**Visit note: order picking at a packaged-goods distributor**

Their pickers lift cans, cartons and sacks off EUR pallets by hand, and backs are suffering. They want a mobile vacuum lifting manipulator: a hand-guided powered arm that rides on their electric pallet truck and works where no crane can be hung.

**Work**
- 50 kg, tool included, at 2 m radius. It must reach the whole pallet and a place beside it.
- Hook heights from 300 to 1500 mm, lifting at 0.4 m/s.
- 600 picks in an 8 h shift, each gripped for about 15 s. Recharging is overnight at 230 V, 16 A. Driving already uses up the truck's own battery.
- A hook comes with it. Suction tools are ordered apart and need 0.2 bar of vacuum. Tools change without a spanner.
- Starting push at full reach: 40 N at most. On floors that fall 0.5 %, the load stays where it is left.

**Safety**
- It stands with 25 % overload at full reach.
- A stop or a dead controller must not drop a load, and the operator is warned of a failing grip.
- It cannot be driven with the arm out. CE marked.

**Fit**
- Forks: 540 mm across, 170 wide, 1500 long, from 25 to 85 mm above the floor when lowered. A 1200 x 800 x 144 pallet still rides on them and may overhang the tips by 100.
- The truck's body starts at the fork heels and is 870 high. The tiller turns about an axis 475 behind the heels. The truck has an enable input.
- Ceiling 2600 mm. Folded for travel, it passes a 1200 mm gap.
- 1000 kg at most, truck included, for the goods lift.
- Dry, dusty warehouse.

**Business**
About 25 a year at a middle price: cost counts, but reliability sells it. We have the usual machine builder's shop for machining, sheet metal, welding, printing and coating, with suppliers for castings, forgings, mouldings, extrusions, gears and electronics.

**Design reasoning**

## What 50 kg at 2 m does to a pallet truck

The load gives 490 N x 2 m = 0.98 kN m. With the arm's own weight I take 1.6 kN m at the shoulder, 1.2 at the first elbow and 0.5 at the second. Carriage and arm weigh about 96 kg (estimate), so the lift carries 146 kg, or 1.43 kN.

Pallet and forks leave 1500 - 1200 + 100 = 400 mm before the heels. Everything must stand there or over the truck's body.

## Choosing the way to lift

| Choice | Taken | Rejected, and why |
|---|---|---|
| Lifting | Level arm on a powered column | Vacuum tube lifter: its blower runs all shift, 0.82 kW x 8 h = 6.6 kWh, even for hook work |
| Lift drive | Toothed belt | 25 mm ball screw, 10 mm lead: 2400 rpm for 0.4 m/s, but it whips near 1100 |
| Elbows | Blocks with two upright axes | Single pins: links at one level cannot fold flat; stacked links step down at every joint |
| Swing | By hand, with friction | Motors on seven pivots: cost and guarding for a 40 N push |

The column stands on the far side, and the cabinet with 100 kg of batteries on the near side as counterweight. The shoulder leaves the column through its far face, with its first axis at x = 85, y = 525. The farthest pallet corner is then √(1285² + 925²) = 1583 mm away.

## Keeping it upright

The forks alone are too narrow a stance. Four support rollers stand outside them, and jack screws set their height by 5 mm either way. The far pair runs 431 mm from the truck's middle.

At 25 % overload the tipping moment is 62.5 kg x 2.1 m + 74 kg of arm x 1.0 m = 205 kg m. The other 756 kg, about 0.39 m inside the roller line, gives 295. I estimate that 97 kg tips it at the worst heading.

The rollers work only with the forks lowered. With them raised, about 34 kg would tip it (estimate). Two floor sensors therefore release the lift only when the rollers are down.

## Column and lift

- **Motor:** 3.2 N m through 25:1 at 94 % on a 39.8 mm pulley radius gives 1.89 kN, against 1.43 needed. At 3000 rpm the belt runs at 500 mm/s.
- **Gearbox:** the load asks 57 N m; it is rated at 170.
- **Brake:** 8 N m x 25 / 0.0398 m = 5.0 kN.
- **Rails:** two size 25 rails with block rows 300 mm apart. 1.9 kN m / 0.3 m over two blocks is 3.2 kN each, against 32.7.
- **Mast:** 240 x 120 x 6 tube, sized for stiffness. 2.0 kN m leans it 1.7 mrad, about 4 mm at the hook.

Stroke is 1400 mm. Sensors slow the lift 150 mm before the rubber buffers.

## An arm that folds round its own hose

Link lengths and pivot pitches add up to 100 + 280 + 100 + 750 + 100 + 520 + 150 = 2000 mm. Links 2 and 3 are 50 wide and fold parallel at 100 pitch. That leaves a 50 mm slot for the 45 mm hose.

Link 2 is a 50 x 100 x 4 tube: 1.1 kN m over 28 800 mm³ is about 40 MPa.

Each pivot is a Ø30 shaft in opposed taper roller bearings. At the first elbow, with bearing centres 65 apart, each takes at most 1.2 kN m / 0.065 m = 18.5 kN. The shoulder stacks two blocks and uses only the outer seats, 163 apart, for 10 kN.

Dry bronze pads brake the pivots. A 1470 N spring x 0.35 x 22 mm gives 11.3 N m.

| Pivot | Needed on 0.5 % | Pads give |
|---|---|---|
| Shoulder | 8 N m | 22.6 |
| First elbow | 6 | 11.3 |
| Second elbow | 2.5 | 5.3 |
| Wrist | 0.4 | 1.9 |

For travel the arm folds over the pallet. Three index plungers and a toggle clamp lock the four inner pivots, and a ball catch holds link 3 to link 2. Each lock has a sensor, and the truck is enabled only when all five are closed.

## Air, current and what a stop may cut

A 0.2 bar side channel blower runs only during a grip. A pick takes 0.82 kW x 15 s = 12 kJ, plus about 3 kJ of lifting. 600 picks use 2.6 kWh, and controls about 0.4. Four 12 V, 80 Ah batteries hold 3.8 kWh.

The blower is fed ahead of the safety contactor and keeps its last command, so an emergency stop ends motion but not vacuum. For a power loss there are a non-return valve, which holds airtight loads for a while, and an alarm with its own cell.

The hose hangs from a spring balancer at the column head. The arm's leads pass through the mast and an energy chain to the carriage, then hang in loops under the pivots.

## Making 25 a year

No moulds or dies pay at this volume, so the shapes suit laser, saw, lathe and mill.

| Pieces | Material | Process | What it asks of the shape |
|---|---|---|---|
| Base, fork plates, brackets | S355 | Laser, weld, powder | Flat plates; eyes bored after welding |
| Mast, links 2 and 3 | S355 tube | Saw, drill | Closed ends keep the section square |
| Rail seats | S355 bar | Weld, then mill | 3 mm left to mill off |
| Pivot blocks | 6061 | Mill from both faces and both ends | One block for all four places |
| Pivot shafts | 42CrMo4 | Turn, grind | Plain diameter |
| Caps, spindle, hook shank | Stainless 304 | Turn | Two chuckings |
| Cabinet walls, covers | DC01 | Laser, fold | Open profiles, pressed-in nuts |
| Friction pads | Phosphor bronze | Turn | Self-centring on a ball |
| Control handle, control box | Acetal, PA12 | Turn, print | No mould |

Bought: truck, motor, gearbox, rails, belt, bearings, blower, filter, load cell, batteries and drives.

## Building and servicing it

1. Weld, machine and coat the frames.
2. Bolt mast to base; fit rails, carriage, drive and belt; close the column.
3. Load the pivot blocks on the bench; hang the arm from the shoulder outwards.
4. Fit cabinet, electrics, tray and blower; run leads and hoses.
5. Clamp the module to the forks, jack the rollers down, set friction and load limiter, proof-load.

The battery tray rolls out of the near side to a stop. The filter opens with clips. The mats over the electrics' vents cling to the cabinet's rear wall by magnetic edges and draw off upward for cleaning; the lower one, 3 mm thick, passes the 7 mm between wall and blower shelf.

## Check against the brief

| Target | Verdict |
|---|---|
| 50 kg at 2 m, whole pallet | Met: 2000 mm; farthest corner 1583. Beside the pallet's middle it reaches √(2000² - 685²) + 525 - 400 = 2004 mm past the far edge. The arm passes the cabinet only when raised |
| Hook 300 to 1500 mm | Met: 257 to 1657 |
| 0.4 m/s | Met: 0.5 from 407 to 1507 mm. A lift from 300 starts at rest and, at 1 m/s², has 0.4 m/s after 0.4² / (2 x 1) = 0.08 m. The lower sensor has to slow only the way down |
| 600 picks, overnight charge | Met with new batteries: 3.0 of 3.8 kWh nominal. That is a 78 % discharge, so aged ones are to be tested. The 30 A charger returns 63 Ah in 2.1 h, plus topping up, and draws about 30 A x 58 V / 230 V = 8 A of the 16 A |
| 0.2 bar | To be tested on tight loads: once they are gripped no air flows, so the hose loses nothing and the tool gets 0.2 - 0 = 0.2 bar, with none to spare. Missed on leaking loads, where the hose takes some: the blower and relief valve, both rated at 0.2 bar, must give way to stronger ones, sized from leak and hose loss. For these loads see also "No drop, warning" |
| Tool change | Met: ball lock pin |
| 40 N push | Met by calculation for a sideways push: (22.6 + 8) N m / 2 m = 15 N, before seal drag. Straight inward a fully straight arm gives no lever, like every jointed arm. Pushed 30° off that line, it starts with (22.6 + 8) N m / (2 m x sin 30°) = 31 N |
| Stays put on 0.5 % | To be tested: the weakest pivot holds 0.94 %, but sag uses some of it. The mast's lean takes 0.17 %; that of links and pivots is to be worked out, and the pads' springs strengthened if it takes the rest |
| 25 % overload | Met by estimate; to be proof-tested |
| No drop, warning | Met for a stop or dead controller. Missed for porous loads if the blower fails or the master switch is turned off: there is no reservoir, so the warning lasts a fraction of a second. The manual must keep suction for loads that a leak test shows to hold, with the blower off, until they are lowered or propped; all others go in a sling on the hook. That bars leaking cartons and sacks from suction, so it stays open: the distributor must be asked, or a reservoir or a second blower with its own supply worked out |
| No driving with arm out | Met: five lock sensors in series |
| Pallet on forks | Met: 70 mm overhang |
| Ceiling 2600 | Met: 2328 over the hard parts with the lift fully up; hose loop to be tested |
| 1200 mm gap | Met: 1091 over the hard parts; hose loop to be tested |
| 1000 kg | Met by estimate: 530 + 300 = 830 kg; to be weighed |
| Truck body and tiller | Met for the body: the blower's shelf clears its 870 mm by 8 mm. Missed for the tiller: the blower clears the tiller's sweep by about 34 mm. A hand on the tiller needs 100 mm, so the blower must move, with its shelf and silencer; where is to be worked out, as the cabinet leaves it only 15 mm forward |
| Dust | To be tested: pivots and rail blocks are sealed, and filter mats cover the electrics' vents, as open slots would let dust onto the drives. How warm drives and charger get behind the mats is to be tested. The batteries' row stays open, to let out hydrogen while they charge |
| CE | Missed: the brushes that close the column's slot are no rigid guard, and a hand can reach the belt. Steel bands drawn along by the shoulder must close the slot, yet let the arm's leads out; room to take them up is still to be found, as the raised shoulder stops 23 mm under the head plate |
| Middle price | Not costed: parts and hours at 25 a year must be priced before release |
| Reliability | Not shown: the life of belt, bearings, friction pads and welds at 600 picks a shift is to be calculated |

One more trade-off: nothing catches the carriage if the belt fails. I rely on steel cords far stronger than the load. Even so, the carriage needs a catch that grips a rail at overspeed; its force is to be worked out.

You will not find these changes in the model that follows. The slot's steel bands, the carriage catch, the blower's new place, the answer on leaking loads and the costing hold up its release.

design.py (build123d, millimetres) builds the pieces and their assembly, and ends with product, the parts list, where each made piece names the folder of its shop programs. Its other words: bodies: what moves as one, the first standing still; joins: how the copies of a body hold; joints: a tree, each at 0 in the pose drawn; stops: copies that meet at the end of a range; loops: pins that close a linkage; couples: gears, screws, belts and cables; rolls: how it runs on the floor; cables: drawn only; order: each copy with the way it comes from, and how far; show: about six seconds of the product at work; along: threaded on before the wire is fixed; beside: lies by the product; bends: pressed aside as the other moves; carries: the load of its use; yearly: how many are made in a year; spec: the ratings, loads, sizes and flows of such a product; drives: what moves each axis; tools: tool points with their payload; unit: two parts of one bought reducer or screw; tolerances: datums, sizes and fits that matter, by piece. Part 1 of 7:

FILE: design.py
"""Hand-guided vacuum picking arm, 50 kg at 2 m, on an electric pallet truck.

x runs from the fork tips to the tiller, with 0 at the pallet's rear edge; y = 0 is the truck's middle.
"""
import functools
import math

from build123d import *


UP, DOWN, FRONT, REAR, NEAR, FAR = (0, 0, 1), (0, 0, -1), (-1, 0, 0), (1, 0, 0), (0, -1, 0), (0, 1, 0)
LOW, HIGH = (Align.CENTER, Align.CENTER, Align.MIN), (Align.CENTER, Align.CENTER, Align.MAX)
CUT = Mode.SUBTRACT
EDGE_BREAK = 0.3  # on the cut edges of the covers and plates that a hand meets

# ---- Metric screws
PITCH = {3: 0.5, 4: 0.7, 5: 0.8, 6: 1.0, 8: 1.25, 10: 1.5, 12: 1.75, 16: 2.0, 20: 2.5}
TAP_DRILL = {3: 2.5, 4: 3.3, 5: 4.2, 6: 5.0, 8: 6.8, 10: 8.5, 12: 10.2, 16: 14.0, 20: 17.5}
CLEAR = {3: 3.4, 4: 4.5, 5: 5.5, 6: 6.6, 8: 9.0, 10: 11.0, 12: 13.5, 16: 17.5, 20: 22.0}
SINK = 2.24  # ISO 10642 head, in thread diameters
DOWEL_OVER, DOWEL_UNDER = 0.01, 0.015  # an m6 dowel is this much over its size, and its hole is reamed this much under
CLINCH_HOLE, SMALL_CLINCH_HOLE = 8.7, 6.4  # M6 and M5 self-clinching nuts
RIVET_HOLE, RIVET_HEAD = {5: 7, 6: 9}, {5: (10, 1), 6: (13, 1.5)}  # blind rivet nuts, for the links' thin walls

# ---- Truck: forks 540 across, 170 wide, 85 high, 1500 long
FORK_HEEL, FORK_LENGTH, FORK_Y, FORK_W, FORK_Z, FORK_WALL = 370, 1500, 185, 170, (25, 85), 6
TRUCK_HALF, TRUCK_BOX_END, TRUCK_TOP, TRUCK_WALL = 330, 520, 870, 4
SKIRT_Z, SKIRT_PLAN, HOOD_FLANK = (15, 235), (155, 330, 120), 40  # the power head tapers at this angle to a round nose
HOOD_ROWS = [(235, 152, 330, 120), (285, 147, 330, 120), (335, 126, 329, 114), (400, 116, 328, 110), (580, 107, 325, 105),
             (745, 99, 322, 100), (795, 85, 316, 96), (825, 58, 302, 90)]  # height, nose radius about the steering axis, half width, corner radius
HOOD_SEAM = [(722, 230), (672, 748), (605, 830)]  # between the side panels and the rear cover
STEER_X, DRIVE_WHEEL_D, DRIVE_WHEEL_W, STEER_RANGE = 845, 230, 75, 90
TILLER_Z, TILLER_DROP = 860, 90
LOAD_ROLLER_X, LOAD_ROLLER_D, CASTER_AT, CASTER_D, CASTER_TRAIL = -960, 76, (600, 245), 100, 20
TRUCK_SOCKET = (FORK_HEEL - 8, 200, 690)  # the truck's enable input
STRAP_BOLTS = [(442, 137), (442, 635)]  # on each side of the truck's frame
SIDE_PLATE, SIDE_PLATE_SCREWS = [(430, 640), (430, 575), (548, 580), (690, 785), (600, 853)], [(453, 593), (505, 618)]  # bright, on the far side

# ---- Base
BASE_X, BASE_Y, BASE_T = (30, 330), (-410, 460), 25
BASE_TOP = FORK_Z[1] + BASE_T
BASE_TAIL_X, BASE_TAIL_Y = 368, (-270, 170)  # carries the blower's posts
BALLAST_T, BALLAST_LAYERS, BALLAST_BOLT_X = 25, 2, (130, 230)  # thinner than the forks, so that the clamps bear on these alone
MIDDLE_BALLAST_W, SIDE_BALLAST_W, SIDE_BALLAST_Y = 196, 52, 298
CLAMP_BOLT_X, CLAMP_BOLT_Y = (80, 280), (91, 279)  # 9 from each edge of a fork, so that 30 kN a bolt bends a clamp with only 160 MPa
CLAMP_W, CLAMP_T, CLAMP_END, BALLAST_NOTCH = 70, 12, 25, 20
CLAMP_BOLTS = [(x, side * y) for x in CLAMP_BOLT_X for side in (-1, 1) for y in CLAMP_BOLT_Y]
BALLAST_BOLTS = [(x, side * SIDE_BALLAST_Y) for x in BALLAST_BOLT_X for side in (-1, 0, 1)]
ROLLER_X, ROLLER_D, ROLLER_W, ROLLER_GAP = (147, 225), 75, 30, 1.5
BAR_X, BAR_Z, BAR_T, JACK_X = (30, 325), (12, 72), 12, (71, 282)
ROLLER_SET, AXLE_SLOT, JACK_THREAD = 5, 20.5, 17  # the jack screws set the rollers on the floor, this far up or down; the axle bolts then clamp them
CHEEK_X, CHEEK_LOW, CHEEK_T, ROLLER_WASHER = (45, 320), 15, 15, (21, 37, 3)
NUT_BAR_H, NUT_BAR_T, NUT_BAR_END = 40, 20, 25
CHEEK_IN = BAR_T + ROLLER_W + 2 * ROLLER_GAP + ROLLER_WASHER[2]  # from the base's side to the cheek
EYE_X = 46
FLOOR_SENSORS, FLOOR_SENSOR_Z = [(316, 355), (316, 382)], (45, 120)  # they see the floor only while the support rollers stand on it
POST, POST_WALL, POST_X, POST_Y = 30, 3, 347, (-235, 135)
SHELF_X, SHELF_Y, SHELF_Z, SHELF_T = (332, 620), (-395, 160), 878, 8

# ---- Column; heights from the top of its foot plate
FOOT_X, FOOT_Y, FOOT_T = (32, 301), (150, 450), 20
COLUMN_Z = BASE_TOP + FOOT_T
COLUMN = Pos(0, 0, COLUMN_Z)
COLUMN_X, COLUMN_Y, COVER_T, COVER_GAP = (40, 293), (160, 440), 1.5, 2
MAST_W, MAST_D, MAST_WALL, MAST_R, MAST_L = 240, 120, 6, 12, 2013
MAST_X = sum(COLUMN_X) / 2
MAST_BACK = COLUMN_Y[0] + COVER_T
MAST_FACE = MAST_BACK + MAST_D
SEAT_BAR, SEAT_BAR_LEFT = (40, 10), 7  # two bars under each rail, milled after welding
RAIL_SEAT = MAST_FACE + SEAT_BAR_LEFT
FOOT_BOLTS = [(85, 195), (MAST_X, 195), (248, 195), (70, 370), (125, 370), (270, 370)]
RIB_Y, RIB_H, RIB_T = (176, 436), 30, 5
COVER_HOLE, STRIP_HOLE = 6.6, 7.4  # wide, for the long rows of M5 and M6 screws
COVER_LEVELS = [30 + 485 * k for k in range(5)]
COVER_SCREW_Y, SIDE_SCREW_X = (183, 421), (66, 267)
SLOT_X, STRIP_W, STRIP_SCREW_X = (52, 125), 80, (140, 190)  # the shoulder's slot, and the blue strip beside it
BRUSH_X, BRUSH_W, BRUSH_T, BRUSH_FOOT = (43, 131), 38.5, 1.5, 11  # two strip brushes close the slot
RAIL_X, RAIL_L, RAIL_MID, RAIL_PITCH = (85, 220), 1820, 1080, 60  # size 25 profile rails
RAIL_W, RAIL_H, RAIL_WAIST, RAIL_SINK = 23, 22, 16.6, 9
GUIDE_H, GUIDE_W, GUIDE_L, GUIDE_STEEL_L, GUIDE_GAP, GUIDE_HOLES = 36, 48, 104.6, 78.6, 5.5, (50, 35)
SEAT_L, SEAT_Z = 895, [RAIL_MID + side * 7.5 * RAIL_PITCH for side in (-1, 1)]
SEAT_HOLES = [RAIL_PITCH * k for k in range(-7, 8)]
RAIL_HOLES = [z + hole for z in SEAT_Z for hole in SEAT_HOLES]
STOP_BAR_X, STOP_BAR_REACH, STOP_BAR_T, STOP_BAR_TOP = (122, 196), 68, 12, 155
BUFFER_X, BUFFER_D, BUFFER_H = (140, 178), 30, 20
SENSOR_X, SENSOR_Z, SENSOR_GAP = 158, (325, 1843), 1.5  # 150 before the buffers: from 500 mm/s the lift slows to a creep at 1 m/s2, with 3.1 N m at most
LEAD_WAY_X, LEAD_WAY_Z, LEAD_WAY_D = (125, 175), 1000, 30  # for signals and for power, from the cabinet into the mast
ARM_WAY_X, ARM_WAY_D = 261, 25  # from the mast to the energy chain, clear of the rail blocks
FISH_HOLES, FISH_D = (260, 1075, 1900), 50  # under the rear cover, to draw the leads through the mast
CHAIN_X, CHAIN_Z, CHAIN_R, CHAIN_SECTION, CHAIN_TONGUE, CHAIN_SCREWS = 269, (905, -175), 48, (28, 20), 3, (10, 26)  # its ends on mast and carriage
STATION_AT, STATION_SIZE, STATION_SCREWS = (370, 1270), (106, 68, 53), 80  # the fixed stop and reset buttons, 1.4 m above the floor
SPARE_POINTS = [(226, 485), (267, 485)]  # on the far face, for a tool's holder
REAR_CLIP_AT = (306, 410)  # holds the floor sensors' leads

# ---- Lift belt: AT10, 50 wide, on 25-tooth pulleys
BELT_X, BELT_Y, BELT_W, BELT_PITCH, PULLEY_TEETH = 200, 383, 50, 10, 25
BELT_BACK, BELT_LAND, BELT_TOOTH = 1.15, 0.85, 2.5  # outside and inside the pitch line; tooth height
PULLEY_R = PULLEY_TEETH * BELT_PITCH / (2 * math.pi)
PULLEY_FACE, PULLEY_FLANGE, PULLEY_FLANGE_D, PULLEY_HUB = 54, 1.5, 86, 20
IDLER_Z, IDLER_BORE, IDLER_L, LUG_T, LUG_W, LUG_H = 65, 20.5, 60, 10, 90, 140
SHIM, SHIMS = (20, 28, 1), 3  # DIN 988; as many as fill what the welded lugs leave beside the idler
LUG_FACES = (-IDLER_L / 2 - SHIMS * SHIM[2], IDLER_L / 2)

# ---- Column head; heights from the top of the head plate
HEAD_X, HEAD_Y, HEAD_T = (32, 298), (0, 478), 12
HEAD_Z = COLUMN_Z + MAST_L + HEAD_T
TOP = Pos(0, 0, HEAD_Z)
CAP_H, CAP_GAP, SHAFT_Z = 150, 0.5, 80
UPRIGHT_H = CAP_H - COVER_T
BELT_C = HEAD_Z + SHAFT_Z - COLUMN_Z - IDLER_Z
GEAR_PLATE_T, GEAR_PLATE_BOLT_X, CAP_SCREW_X = 15, (55, 165, 275), (145, 255)
UPRIGHT_Y, UPRIGHT_W, UPRIGHT_T, UPRIGHT_SLOT = (312, 420), 140, 12, 40
UNIT_BOLTS, UNIT_FLANGE_T = 99, 14  # UCFL205 flanged bearing units
SHAFT_D, SHAFT_Y, COUPLING_Y, COUPLING_D = 25, (54, 474), (20, 86), 55
KEY_W, KEY_H, KEY_DEPTH, KEY_FIT, HUB_KEYWAY = 8, 7, 4, 0.03, 3.3  # DIN 6885, in P9 keyways
KEYS = ((33, 25), (70, 25), (BELT_Y, 50))  # place and length: gearbox, coupling, and the pulley's aluminium hub
GEARBOX_D, GEARBOX_L, GEARBOX_RATIO, GEARBOX_PILOT, GEARBOX_PCD, ADAPTER_T = 100, 225, 25, 68, 82, 25
RING_GEARS = ((95, 113), (135, 153))  # from the gearbox's face
MOTOR_W, MOTOR_L, MOTOR_PCD, MOTOR_PILOT, MOTOR_SHAFT = 116, 285, 130, 95, 19
MOTOR_KEY, MOTOR_KEY_W, MOTOR_KEY_DEPTH, MOTOR_KEYWAY = (25, 32), 6, 3.5, 2.8  # DIN 6885: the brake holds the load through it
MOTOR_PLUGS = ((245, -14), (245, 24))  # power and encoder: behind the flange, above the axis
BALANCER_AT, BALANCER_D, BALANCER_W = (62, 107), 116, 42
CORD_OUT, CORD_D, CORD_STOP_Z, FERRULE_Z = (-13, 20), 4, 2095, 1925  # where the balancer's cord leaves its case; heights above the floor
CORD_TRAVEL = (-70, 300)  # from its stop, to where the hose lies slack
SLING_Z, SLING_TURN, SLING_R, SLING_ARC, HANGER_H, HANGER_T = 1678, 127, 55, 55, 100, 6  # the hose arches through two straps under a hanger
SNAP_HOOK_L, SNAP_HOOK_WIRE, SNAP_HOOK_ENDS = 80, 8, (16, 10)  # DIN 5299 C; the radii of its ends, to the wire's middle
LEAD_TIES = [((120, -315, 46), -35, 90), ((120, -180, -12), -10, 90), ((118, -83, 1), 20, 135)]  # on the motor's leads: place, slope and roll
HEAD_PLUGS = [(228, 83), (228, 144)]  # screws shut the two tapped holes that the mast is slung by
HEAD_WAY, GEAR_PLATE_WAY, HEAD_WAY_D = (105, 220), (112, 28), 32  # for the motor's leads

# ---- Carriage and arm; heights from the underside of the link tubes
ARM_Z, LIFT = 1200, (-600, 800)
SLIDE = Pos(0, 0, ARM_Z)
CARRIAGE_X, CARRIAGE_Z, CARRIAGE_T, GUIDE_ROWS = (49, 252), (-295, 123), 20, (60, -240)
CARRIAGE_EAR, TRACK_DEPTH = (122, 132), 2  # room for the shoulder's weld; the rail blocks' tracks are milled after welding
CARRIAGE_BACK = RAIL_SEAT + GUIDE_H - TRACK_DEPTH
CARRIAGE_FACE = CARRIAGE_BACK + CARRIAGE_T
GUIDE_SCREWS = [(x + a * GUIDE_HOLES[1] / 2, z + b * GUIDE_HOLES[0] / 2) for x in RAIL_X for z in GUIDE_ROWS for a in (-1, 1) for b in (-1, 1)]
PAD_L, PAD_W, PAD_T, PAD_Z, PAD_SCREWS, PAD_TAKE_UP = 70, 75, 20, (-165, -245), (58, 40), (-8, 6)  # belt clamps; the take-up spans a tooth and the belt's stretch
PAD_GROOVE, PAD_DRAW, PAD_THREAD = (7.6, 2.8), (10, 12), 28  # groove width and depth; the tension screws' places
CLAMP_RIB_T, CLAMP_RIB_Z, CLAMP_RIB_END = 8, (-290, -128), 425
LEAD_ARM_T, LEAD_ARM_W, LEAD_ARM_FACE = 4, 46, MAST_FACE + 2 * CHAIN_R  # carries the chain's moving end
FLAT_CLIP_AT, SHOULDER_CLIP_AT = (226, -95), 105  # hold the arm's leads on the plate where they pass behind the belt, and in the middle of the slot
SHOULDER_AT = (RAIL_X[0], 525)  # so far out that the lock drum rises past the head
LINK_W, LINK_H, LINK_WALL, LINK_R, LINK_START = 60, 100, 4, 8, 48
TUBE_W = 50  # links 2 and 3, so narrow that the hose hangs free between them when they are folded flat
PLATE_T, PLATE_TAIL, SHORT_TAIL, PLATE_BLEND, WEB_T = 20, 130, 100, 20, 6
LOBE_R, BLOCK_PITCH, BLOCK_H, BLOCK_WAIST_R, BLOCK_GAP = 45, 100, 98, 40, 1
LINK_1, LINK_2, LINK_3, TOOL_OFFSET = 280, 750, 520, 150
PIVOT_RANGE, WRIST_RANGE = 90, 75  # at the wrist's stop 114 mm are left between a grip and link 3
SHOULDER_BACK = 25  # toward the tiller the inner shoulder stops here, which keeps drum, toggle and saddle from under the head
POSE = {"shoulder inner": -8, "shoulder outer": 79, "first elbow inner": 28, "first elbow outer": 24,
        "second elbow inner": -89, "second elbow outer": -48, "wrist": -36}  # from the straight arm
PARKED = dict(zip(POSE, (PIVOT_RANGE, PIVOT_RANGE, -PIVOT_RANGE, 0, PIVOT_RANGE, PIVOT_RANGE, -WRIST_RANGE)))  # folded over the pallet, for travel
PIVOT_D, SLEEVE_D, CAP_D, CAP_FLANGE, CAP_SOCKET, CAP_FLOAT = 30, 40, 80, 5, 22, 1.5
SEAT_D, SEAT_DEPTH, SEAT_THROUGH, BEARING_T, SEAL_T = 55, 25, 47, 17, 7  # 32006 bearings and 40 x 55 x 7 seals
INNER_SEAL_D = 48  # a 36 x 48 x 7 seal behind each bearing keeps its grease from the friction pad
SEAT_BORE, PILOT_D = SEAT_D - 0.04, SEAT_D + 0.02  # the outer rings, seals and pilots are pressed in
CAP_SLEEVE = PLATE_T + BLOCK_GAP + SEAT_DEPTH - BEARING_T
PIVOT_SHAFT_L, PIVOT_THREAD, RUN_FIT = 125, 22, 0.03
CAP_SCREWS = [(0, 31), (0, -31)]
STOP_R, STOP_PIN_D, STOP_PIN_L, STOP_GROOVE = 36, 10, 30, (10.4, 10)  # a hardened pin in each plate of a fork; the pair bears a knock of 600 N m
PILOT_L, PILOT_BORE = 46, 46  # sleeve between the shoulder's two blocks
CONE_SPACER_D, CONE_SPACER_NECK, CONE_SPACER_BORE, SEAL_LEAD_IN = 44, 36, 30.05, (0.5, 1.5)  # between the inner rings
BALL_AT, BALL_RELIEF = BLOCK_H / 2 - SEAT_DEPTH, 15  # from a spacer's end to the ball that a pad bears on, and on to the long spacer's body
FRICTION_M, FRICTION_PITCH, FRICTION_THREAD, FRICTION_SCREW_L = 22, 1.5, 15, 10
FRICTION_HOLE = FRICTION_M - FRICTION_PITCH
FRICTION_D, FRICTION_PAD_L = 20.2, 6  # a dry pad on each spacer, with room to centre itself on the ball
FRICTION_SPRING = (10.2, 20, 4.9)  # bore, outside and fitted length of each stack of DIN 2093 disc springs
DRUM_D, DRUM_H, DRUM_WALL, DRUM_LID_T, DRUM_SCREW_R = 110, 66, 11, 8, 49
DRUM_SCREW_ANGLES, LOCK_ANGLE, LOCK_PIN_D = (0, 120, 240), 50, 12  # the plunger finds its hole with the outer shoulder at its stop
LOCK_GAP, LOCK_STROKE, LOCK_HOLE, LOCK_ARM, LOCK_PIVOT_H, LOCK_NOSE = 2, 10, (12.5, 10), 14, 95, 16
LOCK_SWING = math.degrees(math.atan(LOCK_STROKE / LOCK_ARM))
INDEX_M, INDEX_PIN_D, INDEX_STROKE, INDEX_HOLE, INDEX_ROOM = 12, 6, 6, (6.5, 7), 27  # index plungers under three forks' noses, out of the hose's way; the caps there end at INDEX_ROOM
LOCK_SENSOR_L = 12  # on each plunger and on the toggle clamp: it closes while the pin is home
INDEX_FORKS, INDEX_ANGLES = (0, 2, 3), (182.5, 177.5, 180)  # from the tail: two drop into the free end of a stop groove, and the third into a hole
SADDLE_AT, SADDLE_L, SADDLE_FOOT, SADDLE_H, SADDLE_W, SADDLE_T, SADDLE_SCREWS = (175, 525), 65, 100, 76, 58, 3, 84
SADDLE_TONGUE, SADDLE_HOSE_Z = (16, 12), 45  # reach and width; a hose clip binds the hose to it, at this height
BAND_L, BAND_T = 24, 2  # tape round the arm's two leads, and the boots where the locks' sensors join them
CLIP_AT, CLIP_REACH = (98, 215, 170), 15.5  # up link 1's slope, and from the axis under links 2 and 3
TUBE_CLIP_Y = 10  # the clips' rivet nuts sit on the tube's flat
FOLD_BUFFER_AT, STRIKER_AT = (145, 72), (490, 55)  # along the link, and height
CATCH_AT = (LINK_1 - FOLD_BUFFER_AT[0], FOLD_BUFFER_AT[1])
FOLD_GAP = BLOCK_PITCH - TUBE_W  # between links 2 and 3, folded flat
FOLD_BUFFER_L, FOLD_SQUEEZE, CATCH_D = 20, 8, 22  # the rubber gives this much before the stop pins land
CATCH_L = BLOCK_PITCH - (LINK_W + TUBE_W) / 2 - FOLD_BUFFER_L + FOLD_SQUEEZE
PEG_BALL, HOLSTER_AT = (15, 23), (430, 80)  # the ball's size and height; the handle's clip on link 3
FOLD_SENSOR_AT, FOLD_SENSOR_GAP = (225, 55), 2.5  # on link 3: it sees link 2 only while the catch is shut
BOX_AT, BOX_SIZE, BOX_WALL, BOX_LID_T, BOX_SCREWS, BOX_LID_SCREWS = 315, (130, 80, 70), 4, 2, 90, (114, 64)
JUNCTION_AT, JUNCTION_SIZE = [(-10, 26), (-22, -26)], (52, 16, 14)  # in the control box, for the board's lead and the safety lead

# ---- Wrist, head and hook
TONGUE, TONGUE_SCREWS = 96, [(x, y) for x in (62, 84) for y in (-16, 16)]
BRACKET_START, BRACKET_T, BRACKET_HOLE = 50, 15, 40
CELL_D, CELL_H, CELL_PCD, CELL_HUB_D, CELL_HUB_RISE = 95, 30, 78, 34, 2
HUB_PIN_R, HUB_PIN_D, HUB_PIN_L, HUB_PIN_SEAT = 11.5, 5, 16, 10  # takes the handlebar's torque into the cell
SWIVEL_D, SWIVEL_H, SWIVEL_Z, SWIVEL_FLAT, SWIVEL_CHAMBER = 90, 110, -132, 33, (36, 66)
SWIVEL_BOSS = BLOCK_GAP + CELL_HUB_RISE - SWIVEL_Z - SWIVEL_H
SPINDLE_D, SPINDLE_BEARING, SPINDLE_BEARING_W, AIR_D = 30, 55, 19, 24  # a 3006 double-row angular contact bearing, which bears a load off its centre
AIR_SEAL_D, AIR_SEAL_TOP, INLET_GROOVE = 42, 28, (38, 3.3, 1.9)  # a 30 x 42 x 7 lip seal; bore, width and depth for a 38 x 2.5 O-ring
SWIVEL_SEAT = SPINDLE_BEARING_W  # the retainer clamps the outer ring
CELL_THREAD, INLET_THREAD = 26, 12
CIRCLIP_T, CIRCLIP_SLOT, SPINDLE_GROOVE_D = 1.5, 1.6, 28.6  # DIN 471
RETAINER_T, RETAINER_BORE, RETAINER_R, RETAINER_ANGLES = 6, 48, 35, (0, 120, 240)
INLET_D, INLET_L, INLET_Z, INLET_BORE, INLET_SCREWS, BARB_D, BARB_L = 84, 62, 46, 32, 44, 38, 30
HANDLEBAR_AT, HANDLEBAR_D, HANDLEBAR_SEAT, HANDLEBAR_SCREW, HANDLEBAR_FIT, GRIP_SPAN = 42, 22, 18, 30, 0.06, 620
TEE_D, TEE_H, TEE_REACH, GRIP_D, GRIP_L, GRIP_POST_L = 38, 62, 48, 28, 102, 155
SOCKET_D, SOCKET_L, SOCKET_BORE, SOCKET_DEPTH, SOCKET_PIN_Z, SOCKET_PIN_D, TOOL_FACE = 50, 33, 32, 26, 12, 8, -173
FOAM_T, FOAM_SQUEEZE = 4, 1.2  # the ring that each tool's spigot seals on, above the lock pin
TOOL_KEY_Z, TOOL_KEY_SLOT, PIN_LEAD_IN = 3, (5.4, 6.5), 1.5  # a pin in the spigot and a notch in the socket line the cross holes up
SHANK_D, SHANK_L, SHANK_COLLAR, COLLAR_GAP, HOOK_GRIP = 22, 78, (36, 6), 0.5, (30, 66)
HOOK_T, HOOK_DROP, HOOK_R, HOOK_W, HOOK_HEEL, HOOK_TIP, HOOK_BACK = 10, 75, 17, 15, 11, 7, 26  # 28 from heel to tip, and a mouth as wide as the seat
HANDLE_AT, HANDLE_D, HANDLE_L, HANDLE_CAP, HANDLE_BORE, HANDLE_LEAD_Z = (-268, 700, 867), 36, 196, (54, 22), 20.5, 55
ENABLE_Z, ENABLE_M, ENABLE_L = 110, 16, 20  # the enabling switch, under the fingers

# ---- Cabinet; heights from the top of the base
CABINET = Pos(0, 0, BASE_TOP)
CABINET_X, CABINET_Y, CABINET_H, SHEET_T = (40, 325), (-395, 145), 1100, 2
FLOOR_T, ROOF_T, FLOOR_SCREWS = 6, 3, [(x, y) for x in (140, 240) for y in (-360, 110)]
CARCASS_X, CARCASS_Y = CABINET_X[0] + SHEET_T, CABINET_Y[0] + SHEET_T  # the faces under the cover
POST_LEGS, FRONT_FLANGE, SIDE_FLANGE = (59, 43), 47, 36  # the tray passes between post and flange
DOOR_X, DOOR_TOP, DOOR_GAP, DOOR_NOTCH = 71, 545, 2, (4, (230, 297))
FRONT_SCREWS = [(y, z) for y in (-370, 120) for z in (95, 542, 993)]
POST_SCREWS, FLANGE_SCREWS = [(60, 560), (60, 936)], [(304, 560), (304, 936)]
DECK_SCREWS, LATCH_SCREW, LATCH_D, LATCH_T, LATCH_DROP = [(117, 602), (259, 602)], (190, 573), 62, 6, 18
TIE_SCREWS, MAINS_AT, MAINS_HOLE, MAINS_SCREWS = [(198, 791), (222, 1048)], (282, 822), 42, 70
DOOR_SCREWS, HAND_SLOT = [(x, z) for x in (92, 298) for z in (105, 458)], ((190, 398), (133, 58), 24)
DECK_Z, DECK_FLANGE, DECK_FLANGE_X, DECK_WAY = 552, 72, (104, 280), (150, -130)
CONNECTOR_Y, CONNECTOR, CONNECTOR_SCREWS = -230, (47, 105, 21), 22  # the pack's plug and socket, under the deck
EARTH_STUDS, PANEL_STUD = ((-320, 578), (235, 900)), (336, 160)  # on the rear wall, the cover and the backplate
ISOLATOR_AT, ISOLATOR_BODY, ISOLATOR_NECK, ISOLATOR_POLE = (-366, 680), (44, 45), (22, 9), (11, 14, 14)  # the pack's master switch, in the rear wall beside the truck
TRAY_X, TRAY_Y, TRAY_W, TRAY_SIDE_Z, TRAY_LIP, TRAY_END_LIP, TRAY_TIERS = 195, (-392, 142), 172, (40, 543), 50, 15, (24, 284)
TRAY_GUIDE, TRAY_PLAY, TRAY_LEAD_GAP = (10, 28), 1, 12
TRAY_WINDOWS, POLE_WAY_D = [((-330, 515), (90, 28)), ((-330, 262), (90, 28)), ((-119, 262), (130, 28))], 30  # two grips, and the ways to the lower poles
TRAY_ROLLER, TRAY_STUD, TRAY_ROLLER_Y = (16, 11), (6, 16, 8), (-360, -220, -60, 110)  # KR16 cam followers; the stud's size, length and thread
TRAY_STOP, TRAY_STOP_Y, TRAY_STOP_SCREWS, TRAY_OUT = (100, 20, 12), -382, [(160, -386), (230, -386)], 200  # it stops the tray 40 before it would tip
HOLD_BAR_D, HOLD_BAR_THREAD, GATE_BAR_Z, EDGE_TRIM = 16, 17, 140, (1.5, 8)
HOLD_SLEEVE_D, HOLD_SQUEEZE, HOLD_SET = 22, 0.6, 4  # a bar is pressed down on its rubber sleeve, and screwed fast in slots that give this much each way
BATTERY, BATTERY_Y, POLE_INSET, POLE_H = (168, 256, 215), (-248, 10), (28, 32), 8
PANEL_SIZE, PANEL_T, PANEL_SPACER, PANEL_Y, PANEL_Z = (435, 470), 2.5, 20, 95, 600
PANEL_X = CABINET_X[1] - SHEET_T - PANEL_SPACER - PANEL_T
PANEL = CABINET * Location(Plane((PANEL_X, PANEL_Y, PANEL_Z), NEAR, FRONT))
PANEL_SCREWS = [(u, v) for u in (12, PANEL_SIZE[0] - 12) for v in (15, PANEL_SIZE[1] - 15)]
DRIVE_SIZE, CHARGER_SIZE, EAR = (90, 150, 70), (150, 190, 80), 9
DRIVES_AT, CHARGER_AT, DIN_RAIL_AT, DIN_RAIL_L, DIN_RAIL_SCREWS = [(75, 365), (185, 365)], (330, 345), (217, 80), 410, 390
BOARD_PLUGS = {"servo": (-36, 32), "safety": (-14, 32), "valve": (2, 32), "vacuum": (22, 32), "alarm": (40, 32),
               "supply": (-40, -32), "arm": (-12, -32), "low limit": (18, -32), "high limit": (38, -32)}
BOARD_AT, BOARD_SIZE, BOARD_T, BOARD_SCREWS, BOARD_SPACER = (100, 205), (120, 80), 1.6, (110, 70), 8
DIN_UNITS = {"Converter": (50, 40, 100), "Safety relay": (107, 67.5, 110), "Load limiter": (155, 22.5, 100), "Contactor": (192, 45, 85), "Fuse holder": (253, 72, 70),
             "Terminal row": (327, 70, 45), "Mains breaker": (383, 36, 70)}  # place along the rail, width, depth

# ---- Vacuum set
FILTER_AT, FILTER_D, FILTER_H, FILTER_PORT_Z, FILTER_TURN, FILTER_SCREWS = (162, 6), 156, 165, 70, -32, 80
FILTER_OUTLET, ELBOW_REACH = 72, 126  # the outlet's angle from the inlet
GAUGE_PORTS = ((162, 24), (50, 24))  # angle and height of the nipples for vacuum switch and alarm
SWITCH_AT, SWITCH_SIZE = (72, 108), (36, 36, 40)
ALARM_AT, ALARM_SIZE = (290, 118), (50, 40, 36)
MONITOR_AT, MONITOR_SIZE, MONITOR_SCREWS = (258, -260), (115, 190, 38), 130
ROOF_WAY, BLOWER_WAY = (235, 118), (108, 820)  # leads to the valve, and through the rear wall to the blower
SIDE_WAY = (303, 577)  # through the far wall, to the floor sensors and the truck
BLOWER_AT, BLOWER_D, BLOWER_W, BLOWER_PORTS, BLOWER_PORT_Z = (484, -245, 1062), 280, 95, 70, -118
BLOWER_STANCE, RELIEF_L, CHECK_L = 118, 70, 82  # the relief and non-return valves are on its inlet
BLOWER_FEET = [(BLOWER_AT[0] + a * BLOWER_STANCE, y) for a in (-1, 1) for y in (-110, 30)]
SILENCER_Y, SILENCER_D, SILENCER_Z, SILENCER_L = -358, 78, 1002, 186
HOSE_D, CUFF_L = 45, 28

# ---- What it works on
PALLET, CAN, CAN_TURN = (1200, 800, 144), (240, 215, 450), 52


def seat(at, way):
    """A place on a face that looks that way."""
    return Location(Plane(at, z_dir=way))


def polar(r, angle, *z):
    return (r * math.cos(math.radians(angle)), r * math.sin(math.radians(angle)), *z)


def block(x, y, z, mode=Mode.ADD):
    """A box between three pairs of limits."""
    with Locations((sum(x) / 2, sum(y) / 2, sum(z) / 2)):
        Box(abs(x[1] - x[0]), abs(y[1] - y[0]), abs(z[1] - z[0]), mode=mode)


def patch(u, v, radius=0, mode=Mode.ADD):
    """A rectangle between two pairs of limits."""
    with Locations((sum(u) / 2, sum(v) / 2)):
        if radius:
            RectangleRounded(u[1] - u[0], v[1] - v[0], radius, mode=mode)
        else:
            Rectangle(u[1] - u[0], v[1] - v[0], mode=mode)


def boss(at, way, d, length, mode=Mode.ADD):
    with Locations(seat(at, way)):
        Cylinder(d / 2, length, align=LOW, mode=mode)


def holes(points, way, d, depth):
    """Holes into a face that looks that way."""
    with Locations(*[seat(p, way) for p in points]):
        Cylinder(d / 2, depth, align=HIGH, mode=CUT)


def blind_taps(points, way, m, depth):
    """Blind threads, drilled three pitches deeper."""
    holes(points, way, m, depth)
    holes(points, way, TAP_DRILL[m], depth + 3 * PITCH[m])


def countersunk(points, way, m, depth):
    holes(points, way, CLEAR[m], depth)
    with Locations(*[seat(p, way) for p in points]):
        Cone(CLEAR[m] / 2, SINK * m / 2, (SINK * m - CLEAR[m]) / 2, align=HIGH, mode=CUT)


def half_section(*points):
    """The section of a round piece, as (radius, height)."""
    with BuildSketch(Plane.XZ) as section:
        Polygon(*points, align=None)
    return section.sketch


def folded(plane, t, *points):
    """The section of a folded sheet, through the corners of its middle line; the inside radius is one thickness."""
    with BuildSketch(plane) as section:
        with BuildLine():
            FilletPolyline(*points, radius=1.5 * t)
        trace(line_width=t)
    return section.sketch.clean()


def break_edges(sheet, t, size):
    """Chamfers both sides of every cut that a sheet or plate of this thickness has so far; a size of 0 leaves the blank."""
    cuts = sheet.faces().filter_by(lambda face: 2 * face.area < t * face.outer_wire().length)
    rims = cuts.edges()
    if size:
        chamfer([edge for edge in rims if rims.count(edge) == 1], size)


def break_mouths(sheet, way, size):
    """Chamfers the openings that were cut last, on the face that looks this way."""
    if size:
        chamfer(sheet.edges(Select.LAST).group_by(Axis((0, 0, 0), way))[-1], size)


def across_y(y):
    """A sketch plane with x and z as its axes; it extrudes toward the near side."""
    return Plane.XZ.offset(-y)


# ---- Where the arm's members stand
def arm_frames():
    frames, here = [], SLIDE * Pos(*SHOULDER_AT) * Rot(0, 0, 90)
    for angle, length in zip(POSE.values(), (BLOCK_PITCH, LINK_1, BLOCK_PITCH, LINK_2, BLOCK_PITCH, LINK_3, TOOL_OFFSET)):
        frames.append(here * Rot(0, 0, angle))
        here = frames[-1] * Pos(length, 0, 0)
    return [*frames, here]


SHOULDER, ONE, ELBOW_1, TWO, ELBOW_2, THREE, WRIST, TOOL = arm_frames()
BRACKET = SLIDE * Pos(*SHOULDER_AT) * Rot(0, 0, -90)
BACK = Rot(0, 0, 180)
FORKS = [BRACKET, ONE, ONE * Pos(LINK_1, 0, 0) * BACK, TWO, TWO * Pos(LINK_2, 0, 0) * BACK, THREE, THREE * Pos(LINK_3, 0, 0) * BACK]  # x along each fork's tail
FORK_FLOORS = [-BLOCK_H, -BLOCK_H, 0, 0, 0, 0, 0]
SHOULDER_TAIL = SHOULDER_AT[1] - CARRIAGE_FACE


# ================================================================ Base
def make_base_plate(edge=EDGE_BREAK):
    with BuildPart() as plate:
        with BuildSketch() as outline:
            patch(BASE_X, BASE_Y)
            patch((BASE_X[1], BASE_TAIL_X), BASE_TAIL_Y)
            fillet(outline.vertices(), 4)
        extrude(amount=BASE_T)
        break_edges(plate, BASE_T, edge)
        holes([(*p, BASE_T) for p in CLAMP_BOLTS + BALLAST_BOLTS], UP, 12, BASE_T)
        holes([(*p, BASE_T) for p in FLOOR_SCREWS + TRAY_STOP_SCREWS], UP, 6, BASE_T)
        holes([(*p, BASE_T) for p in FLOOR_SENSORS], UP, 12, BASE_T)
        countersunk([(*p, 0) for p in FOOT_BOLTS], DOWN, 12, BASE_T)
        for y, way in zip(BASE_Y, (NEAR, FAR)):
            blind_taps([(EYE_X, y, BASE_T / 2)], way, 10, 20)
    return plate.part


def make_base_cheek():
    """The axle bolts slide in its slots, which are open below."""
    with BuildPart() as cheek:
        with BuildSketch(Plane.XZ) as outline:
            patch(CHEEK_X, (CHEEK_LOW, FORK_Z[1]))
            chamfer(outline.vertices().group_by(Axis.Y)[0], 15)
            with Locations(*[(x, 0) for x in ROLLER_X]):
                SlotCenterToCenter(ROLLER_D + 2 * ROLLER_SET, AXLE_SLOT, rotation=90, mode=CUT)
        extrude(amount=CHEEK_T / 2, both=True)
    return cheek.part


def make_nut_bar():
    """Behind the cheek; it takes both axle bolts, so that a spanner is needed only from outside."""
    with BuildPart() as bar:
        with BuildSketch(Plane.XZ):
            patch((ROLLER_X[0] - NUT_BAR_END, ROLLER_X[1] + NUT_BAR_END), (-NUT_BAR_H / 2, NUT_BAR_H / 2), 5)
        extrude(amount=NUT_BAR_T / 2, both=True)
        holes([(x, NUT_BAR_T / 2, 0) for x in ROLLER_X], FAR, 20, NUT_BAR_T)
    return bar.part


def make_roller_bar():
    with BuildPart() as bar:
        with BuildSketch(Plane.XZ):
            patch(BAR_X, BAR_Z, 5)
        extrude(amount=BAR_T / 2, both=True)
        holes([(x, BAR_T / 2, ROLLER_D / 2) for x in ROLLER_X], FAR, CLEAR[20], BAR_T)
        blind_taps([(x, 0, BAR_Z[1]) for x in JACK_X], UP, 6, JACK_THREAD)
    return bar.part


def ballast(width, bolt_y):
    """Notched for the clamps' bolts, on both edges so that it fits either side."""
    with BuildPart() as plate:
        with BuildSketch():
            patch(BASE_X, (-width / 2, width / 2), 5)
            with Locations(*[(x, side * (bolt_y + BALLAST_NOTCH / 2)) for x in CLAMP_BOLT_X for side in (-1, 1)]):
                SlotCenterToCenter(BALLAST_NOTCH, BALLAST_NOTCH, rotation=90, mode=CUT)
        extrude(amount=BALLAST_T)
        holes([(x, 0, BALLAST_T) for x in BALLAST_BOLT_X], UP, CLEAR[12], BALLAST_T)
    return plate.part


def make_middle_ballast():
    return ballast(MIDDLE_BALLAST_W, CLAMP_BOLT_Y[0])


def make_side_ballast():
    return ballast(SIDE_BALLAST_W, SIDE_BALLAST_Y - CLAMP_BOLT_Y[1])


def make_fork_clamp():
    span = CLAMP_BOLT_Y[1] - CLAMP_BOLT_Y[0]
    with BuildPart() as bar:
        with BuildSketch():
            RectangleRounded(CLAMP_W, span + 2 * CLAMP_END, 5)
        extrude(amount=CLAMP_T)
        countersunk([(0, side * span / 2, 0) for side in (-1, 1)], DOWN, 12, CLAMP_T)
    return bar.part


def box_tube(w, h, wall, r):
    with BuildSketch() as section:
        RectangleRounded(w, h, r)
        RectangleRounded(w - 2 * wall, h - 2 * wall, r - wall, mode=CUT)
    return section.sketch


def make_blower_post():
    with BuildPart() as post:
        extrude(box_tube(POST, POST, POST_WALL, 2 * POST_WALL), amount=SHELF_Z - BASE_TOP)
        holes([(POST / 2, 0, 40)], REAR, 5, POST_WALL)  # vent for welding
    return post.part


def make_blower_shelf(edge=EDGE_BREAK):
    with BuildPart() as shelf:
        with BuildSketch():
            patch(SHELF_X, SHELF_Y, 5)
        extrude(amount=SHELF_T)
        break_edges(shelf, SHELF_T, edge)
        holes([(*p, SHELF_T) for p in BLOWER_FEET], UP, 8, SHELF_T)
    return shelf.part


# ================================================================ Column
def make_mast_foot(edge=EDGE_BREAK):
    with BuildPart() as foot:
        with BuildSketch():
            patch(FOOT_X, FOOT_Y, 8)
        extrude(amount=-FOOT_T)
        break_edges(foot, FOOT_T, edge)
        holes([(*p, 0) for p in FOOT_BOLTS], UP, 12, FOOT_T)
    return foot.part


def make_mast():
    with BuildPart() as mast:
        extrude(Pos(MAST_X, MAST_BACK + MAST_D / 2) * box_tube(MAST_W, MAST_D, MAST_WALL, MAST_R), amount=MAST_L)
        holes([(x, MAST_FACE, z) for x in RAIL_X for z in RAIL_HOLES], FAR, 6, MAST_WALL)
        holes([(SENSOR_X, MAST_FACE, z) for z in SENSOR_Z], FAR, 12, MAST_WALL)
        holes([(ARM_WAY_X, MAST_FACE, LEAD_WAY_Z)], FAR, ARM_WAY_D, MAST_WALL)
        holes([(x, MAST_BACK, LEAD_WAY_Z) for x in LEAD_WAY_X], NEAR, LEAD_WAY_D, MAST_WALL)
        holes([(CHAIN_X, MAST_FACE, CHAIN_Z[0] + z) for z in CHAIN_SCREWS], FAR, 5, MAST_WALL)
        holes([(MAST_X + MAST_W / 2, MAST_BACK + MAST_D / 2, z) for z in FISH_HOLES], REAR, FISH_D, MAST_WALL)
        holes([(x, MAST_BACK, z) for x in SIDE_SCREW_X for z in COVER_LEVELS], NEAR, 5, MAST_WALL)
        for side in (-1, 1):
            holes([(MAST_X + side * MAST_W / 2, COVER_SCREW_Y[0], z) for z in COVER_LEVELS], (side, 0, 0), 5, MAST_WALL)
    return mast.part


def make_rail_seat():
    """Along x, like its rail, which lies in the rebate and against its shoulder."""
    width, t = SEAT_BAR
    with BuildPart() as bar:
        Box(SEAT_L, width, t, align=LOW)
        block((-SEAT_L / 2, SEAT_L / 2), (-RAIL_W / 2, width / 2), (SEAT_BAR_LEFT, t), CUT)
        holes([(x, 0, SEAT_BAR_LEFT) for x in SEAT_HOLES], UP, 6, SEAT_BAR_LEFT)
    return bar.part


def make_cover_rib():
    with BuildPart() as rib:
        with BuildSketch(Plane.YZ):
            patch((RIB_Y[0] - 3, RIB_Y[1]), (-RIB_H / 2, RIB_H / 2), 3)
        extrude(amount=RIB_T)
        holes([(RIB_T, COVER_SCREW_Y[0], 0)], REAR, CLEAR[5], RIB_T)
        holes([(RIB_T, COVER_SCREW_Y[1], 0)], REAR, 5, RIB_T)
    return rib.part


BUFFER_Y = CARRIAGE_BACK + CARRIAGE_T / 2


def make_stop_bar():
    with BuildPart() as bar:
        with BuildSketch() as outline:
            patch(STOP_BAR_X, (MAST_FACE, MAST_FACE + STOP_BAR_REACH))
            fillet(outline.vertices().group_by(Axis.Y)[-1], 10)
        extrude(amount=-STOP_BAR_T)
        holes([(x, BUFFER_Y, 0) for x in BUFFER_X], UP, 8, STOP_BAR_T)
    return bar.part


def make_idler_lug():
    """Tall and wide enough to keep fingers out of the belt's nip."""
    with BuildPart() as lug:
        with BuildSketch(Plane.XZ) as outline:
            patch((-LUG_W / 2, LUG_W / 2), (0, LUG_H))
            fillet(outline.vertices().group_by(Axis.Y)[-1], 8)
        extrude(amount=LUG_T / 2, both=True)
        holes([(0, LUG_T / 2, IDLER_Z)], FAR, IDLER_BORE, LUG_T)
    return lug.part


COVER_Z = (COVER_GAP, MAST_L - COVER_GAP)


def make_front_cover(edge=EDGE_BREAK):
    x0, y1 = COLUMN_X[0] + COVER_T / 2, COLUMN_Y[1] - COVER_T / 2
    with BuildPart() as cover:
        extrude(folded(Plane.XY.offset(COVER_Z[0]), COVER_T, (x0, COLUMN_Y[0]), (x0, y1), (SLOT_X[0], y1)), amount=COVER_Z[1] - COVER_Z[0], dir=UP)
        break_edges(cover, COVER_T, edge)
        holes([(COLUMN_X[0], y, z) for y in COVER_SCREW_Y for z in COVER_LEVELS], FRONT, COVER_HOLE, COVER_T)
    return cover.part


def make_side_cover(edge=EDGE_BREAK):
    with BuildPart() as cover:
        with BuildSketch(across_y(MAST_BACK)):
            patch((COLUMN_X[0] + COVER_GAP, COLUMN_X[1] - COVER_GAP), COVER_Z)
        extrude(amount=COVER_T)
        break_edges(cover, COVER_T, edge)
        holes([(x, COLUMN_Y[0], z) for x in SIDE_SCREW_X for z in COVER_LEVELS], NEAR, COVER_HOLE, COVER_T)
        holes([(x, COLUMN_Y[0], LEAD_WAY_Z) for x in LEAD_WAY_X], NEAR, LEAD_WAY_D, COVER_T)
    return cover.part


def make_rear_cover(edge=EDGE_BREAK):
    x1, y1 = COLUMN_X[1] - COVER_T / 2, COLUMN_Y[1] - COVER_T / 2
    with BuildPart() as cover:
        extrude(folded(Plane.XY.offset(COVER_Z[0]), COVER_T, (x1, COLUMN_Y[0]), (x1, y1), (SLOT_X[1], y1)), amount=COVER_Z[1] - COVER_Z[0], dir=UP)
        break_edges(cover, COVER_T, edge)
        holes([(COLUMN_X[1], y, z) for y in COVER_SCREW_Y for z in COVER_LEVELS], REAR, COVER_HOLE, COVER_T)
        holes([(x, COLUMN_Y[1], z) for x in STRIP_SCREW_X for z in COVER_LEVELS], FAR, CLINCH_HOLE, COVER_T)
        holes([(x, COLUMN_Y[1], z) for x, z in SPARE_POINTS], FAR, CLINCH_HOLE, COVER_T)
        holes([(COLUMN_X[1], STATION_AT[0], STATION_AT[1] + side * STATION_SCREWS / 2) for side in (-1, 1)], REAR, CLEAR[5], COVER_T)
        holes([(COLUMN_X[1], *REAR_CLIP_AT)], REAR, SMALL_CLINCH_HOLE, COVER_T)
    return cover.part

def make_column_strip(edge=EDGE_BREAK):
    with BuildPart() as strip:
        with BuildSketch(across_y(COLUMN_Y[1] + COVER_T)):
            patch((SLOT_X[1], SLOT_X[1] + STRIP_W), COVER_Z, 2)
        extrude(amount=COVER_T)
        break_edges(strip, COVER_T, edge)
        holes([(x, COLUMN_Y[1] + COVER_T, z) for x in STRIP_SCREW_X for z in COVER_LEVELS], FAR, STRIP_HOLE, COVER_T)
    return strip.part


# ================================================================ Column head
def make_head_plate(edge=EDGE_BREAK):
    with BuildPart() as plate:
        with BuildSketch():
            patch(HEAD_X, HEAD_Y, 3)
            patch((BELT_X - PULLEY_R - 12, BELT_X + PULLEY_R + 12), (BELT_Y - BELT_W / 2 - 5, BELT_Y + BELT_W / 2 + 5), 6, CUT)
        extrude(amount=-HEAD_T)
        break_edges(plate, HEAD_T, edge)
        holes([(*HEAD_WAY, 0)], UP, HEAD_WAY_D, HEAD_T)
        holes([(x, GEAR_PLATE_T / 2, 0) for x in GEAR_PLATE_BOLT_X], UP, CLEAR[8], HEAD_T)
        holes([(x, BUFFER_Y, 0) for x in BUFFER_X], UP, 8, HEAD_T)
        holes([(*p, 0) for p in HEAD_PLUGS], UP, 8, HEAD_T)
    return plate.part


def make_bearing_upright():
    """Open at the top, so that the shaft drops in with its pulley."""
    with BuildPart() as upright:
        with BuildSketch(across_y(UPRIGHT_T)):
            patch((-UPRIGHT_W / 2, UPRIGHT_W / 2), (0, UPRIGHT_H))
            with Locations((0, UPRIGHT_H)):
                SlotCenterToCenter(2 * (UPRIGHT_H - SHAFT_Z), UPRIGHT_SLOT, rotation=90, mode=CUT)
        extrude(amount=UPRIGHT_T)
        holes([(side * UNIT_BOLTS / 2, UPRIGHT_T, SHAFT_Z) for side in (-1, 1)], FAR, 12, UPRIGHT_T)
        blind_taps([(x - BELT_X, UPRIGHT_T / 2, UPRIGHT_H) for x in CAP_SCREW_X], UP, 6, 12)
    return upright.part


GEARBOX_SCREWS = [(BELT_X + u, SHAFT_Z + v) for u, v in (polar(GEARBOX_PCD / 2, 45 + 90 * k) for k in range(4))]


def make_gearbox_plate():
    y = GEAR_PLATE_T
    with BuildPart() as plate:
        with BuildSketch(across_y(y)) as outline:
            patch(HEAD_X, (0, UPRIGHT_H))
            fillet(outline.vertices().group_by(Axis.Y)[-1], 4)
        extrude(amount=y)
        holes([(BELT_X, y, SHAFT_Z)], FAR, GEARBOX_PILOT, y)
        holes([(x, y, z) for x, z in GEARBOX_SCREWS], FAR, CLEAR[8], y)
        holes([(BALANCER_AT[0], y, BALANCER_AT[1])], FAR, 8, y)
        holes([(GEAR_PLATE_WAY[0], y, GEAR_PLATE_WAY[1])], FAR, HEAD_WAY_D, y)
        blind_taps([(x, y / 2, 0) for x in GEAR_PLATE_BOLT_X], DOWN, 8, 16)
        blind_taps([(x, y / 2, UPRIGHT_H) for x in CAP_SCREW_X], UP, 6, 12)
    return plate.part


CAP_TOP_SCREWS = [(x, y, CAP_H) for y in (GEAR_PLATE_T / 2, UPRIGHT_Y[1] + UPRIGHT_T / 2) for x in CAP_SCREW_X]


def make_head_cap(edge=EDGE_BREAK):
    t, m = COVER_T, COVER_T / 2
    x0, x1, y1, top = HEAD_X[0] - CAP_GAP - m, HEAD_X[1] + CAP_GAP + m, HEAD_Y[1] + CAP_GAP + m, CAP_H - m
    with BuildPart() as cap:
        extrude(folded(across_y(HEAD_Y[0]), t, (x0, 0), (x0, top), (x1, top), (x1, 0)), amount=HEAD_Y[1] - 3, dir=FAR)
        extrude(folded(Plane.YZ.offset(HEAD_X[0] + 3), t, (HEAD_Y[1] - 3, top), (y1, top), (y1, 0)), amount=HEAD_X[1] - HEAD_X[0] - 6, dir=REAR)
        break_edges(cap, t, edge)
        holes(CAP_TOP_SCREWS, UP, CLEAR[6], t)
    return cap.part


def key_seats(keys, r, width=KEY_W, depth=KEY_DEPTH):
    """Keyways on top of a shaft that lies along y."""
    with BuildSketch(Plane.XY.offset(r - depth)) as seats:
        for y, length in keys:
            with Locations((0, y)):
                SlotOverall(length, width - KEY_FIT, rotation=90)
    return seats.sketch


def make_drive_shaft():
    with BuildPart() as shaft:
        boss((0, SHAFT_Y[0], 0), FAR, SHAFT_D, SHAFT_Y[1] - SHAFT_Y[0])
        extrude(key_seats(KEYS[1:], SHAFT_D / 2), amount=KEY_DEPTH, mode=CUT)
    return shaft.part


# ================================================================ Carriage
TRACKS = [(CARRIAGE_X[0], RAIL_X[0] + GUIDE_W / 2), (CARRIAGE_X[1], RAIL_X[1] - GUIDE_W / 2 - 1)]  # open edge and wall; the first wall lines the blocks up
TOOLING_HOLES = [(x, z) for x in (130, 175) for z in (80, -100)]  # hold it on the mill
FLAT_CLIP_HOLE = (FLAT_CLIP_AT[0], CARRIAGE_FACE, FLAT_CLIP_AT[1])


def make_carriage_plate():
    with BuildPart() as plate:
        with BuildSketch(across_y(CARRIAGE_FACE)) as outline:
            patch(CARRIAGE_X, CARRIAGE_Z)
            patch((CARRIAGE_X[0], CARRIAGE_EAR[0]), (CARRIAGE_Z[1], CARRIAGE_EAR[1]))
            fillet(outline.vertices(), 4)
        extrude(amount=CARRIAGE_T)
        for x in TRACKS:
            block(x, (CARRIAGE_BACK, CARRIAGE_BACK + TRACK_DEPTH), (CARRIAGE_Z[0], CARRIAGE_EAR[1]), CUT)
        holes([(x, CARRIAGE_FACE, z) for x, z in GUIDE_SCREWS + TOOLING_HOLES], FAR, CLEAR[6], CARRIAGE_T)
        holes([FLAT_CLIP_HOLE], FAR, 5, CARRIAGE_T)
    return plate.part


def make_shoulder_web():
    """Two of them and the end plate close the bracket to a box, which bears the arm's 1.6 kN m of twist"""
    with BuildPart() as web:
        with BuildSketch(Plane.XZ):
            patch((LINK_START + WEB_T, SHOULDER_TAIL), (-BLOCK_H, LINK_H))
        extrude(amount=WEB_T / 2, both=True)
    return web.part


def make_shoulder_end():
    """The upper rail block's screws and their key pass through it"""
    with BuildPart() as plate:
        with BuildSketch(Plane.YZ.offset(LINK_START)):
            patch((-LINK_W / 2, LINK_W / 2), (-BLOCK_H, LINK_H))
            with Locations((0, GUIDE_ROWS[0])):
                with GridLocations(GUIDE_HOLES[1], GUIDE_HOLES[0], 2, 2):
                    Circle(6, mode=CUT)
        extrude(amount=WEB_T)
    return plate.part


RIB_FACE = BELT_X - PULLEY_R - BELT_BACK  # the belt's back lies on it
PAD_HOLES = [(a * PAD_SCREWS[0] / 2, b * PAD_SCREWS[1] / 2) for a in (-1, 1) for b in (-1, 1)]
PAD_GROOVES = [BELT_PITCH * k for k in range(-3, 4)]


def make_clamp_rib():
    with BuildPart() as rib:
        with BuildSketch(Plane.YZ) as outline:
            patch((CARRIAGE_FACE, CLAMP_RIB_END), CLAMP_RIB_Z)
            fillet(outline.vertices().group_by(Axis.X)[-1], 5)
        extrude(amount=-CLAMP_RIB_T)
        holes([(0, BELT_Y + y, PAD_Z[0] + z) for y, z in PAD_HOLES], REAR, CLEAR[6], CLAMP_RIB_T)
        with BuildSketch(Plane.YZ):  # the lower clamp slides, to tension the belt
            with Locations(*[(BELT_Y + y, PAD_Z[1] + z + sum(PAD_TAKE_UP) / 2) for y, z in PAD_HOLES]):
                SlotCenterToCenter(PAD_TAKE_UP[1] - PAD_TAKE_UP[0], CLEAR[6], rotation=90)
        extrude(amount=-CLAMP_RIB_T, mode=CUT)
    return rib.part


def make_belt_clamp():
    """Lies on the belt's teeth at z = 0. Two are set end to end, and each draws the other with one screw."""
    with BuildPart() as pad:
        Box(PAD_L, PAD_W, PAD_T, align=LOW)
        with Locations(*[(x, 0, 0) for x in PAD_GROOVES]):  # square grooves for the AT10 teeth
            Box(PAD_GROOVE[0], PAD_W, PAD_GROOVE[1], align=LOW, mode=CUT)
        holes([(x, y, PAD_T) for y, x in PAD_HOLES], UP, 6, PAD_T)
        holes([(PAD_L / 2, PAD_DRAW[0], PAD_DRAW[1])], REAR, CLEAR[8], PAD_L)
        blind_taps([(PAD_L / 2, -PAD_DRAW[0], PAD_DRAW[1])], REAR, 8, PAD_THREAD)
    return pad.part
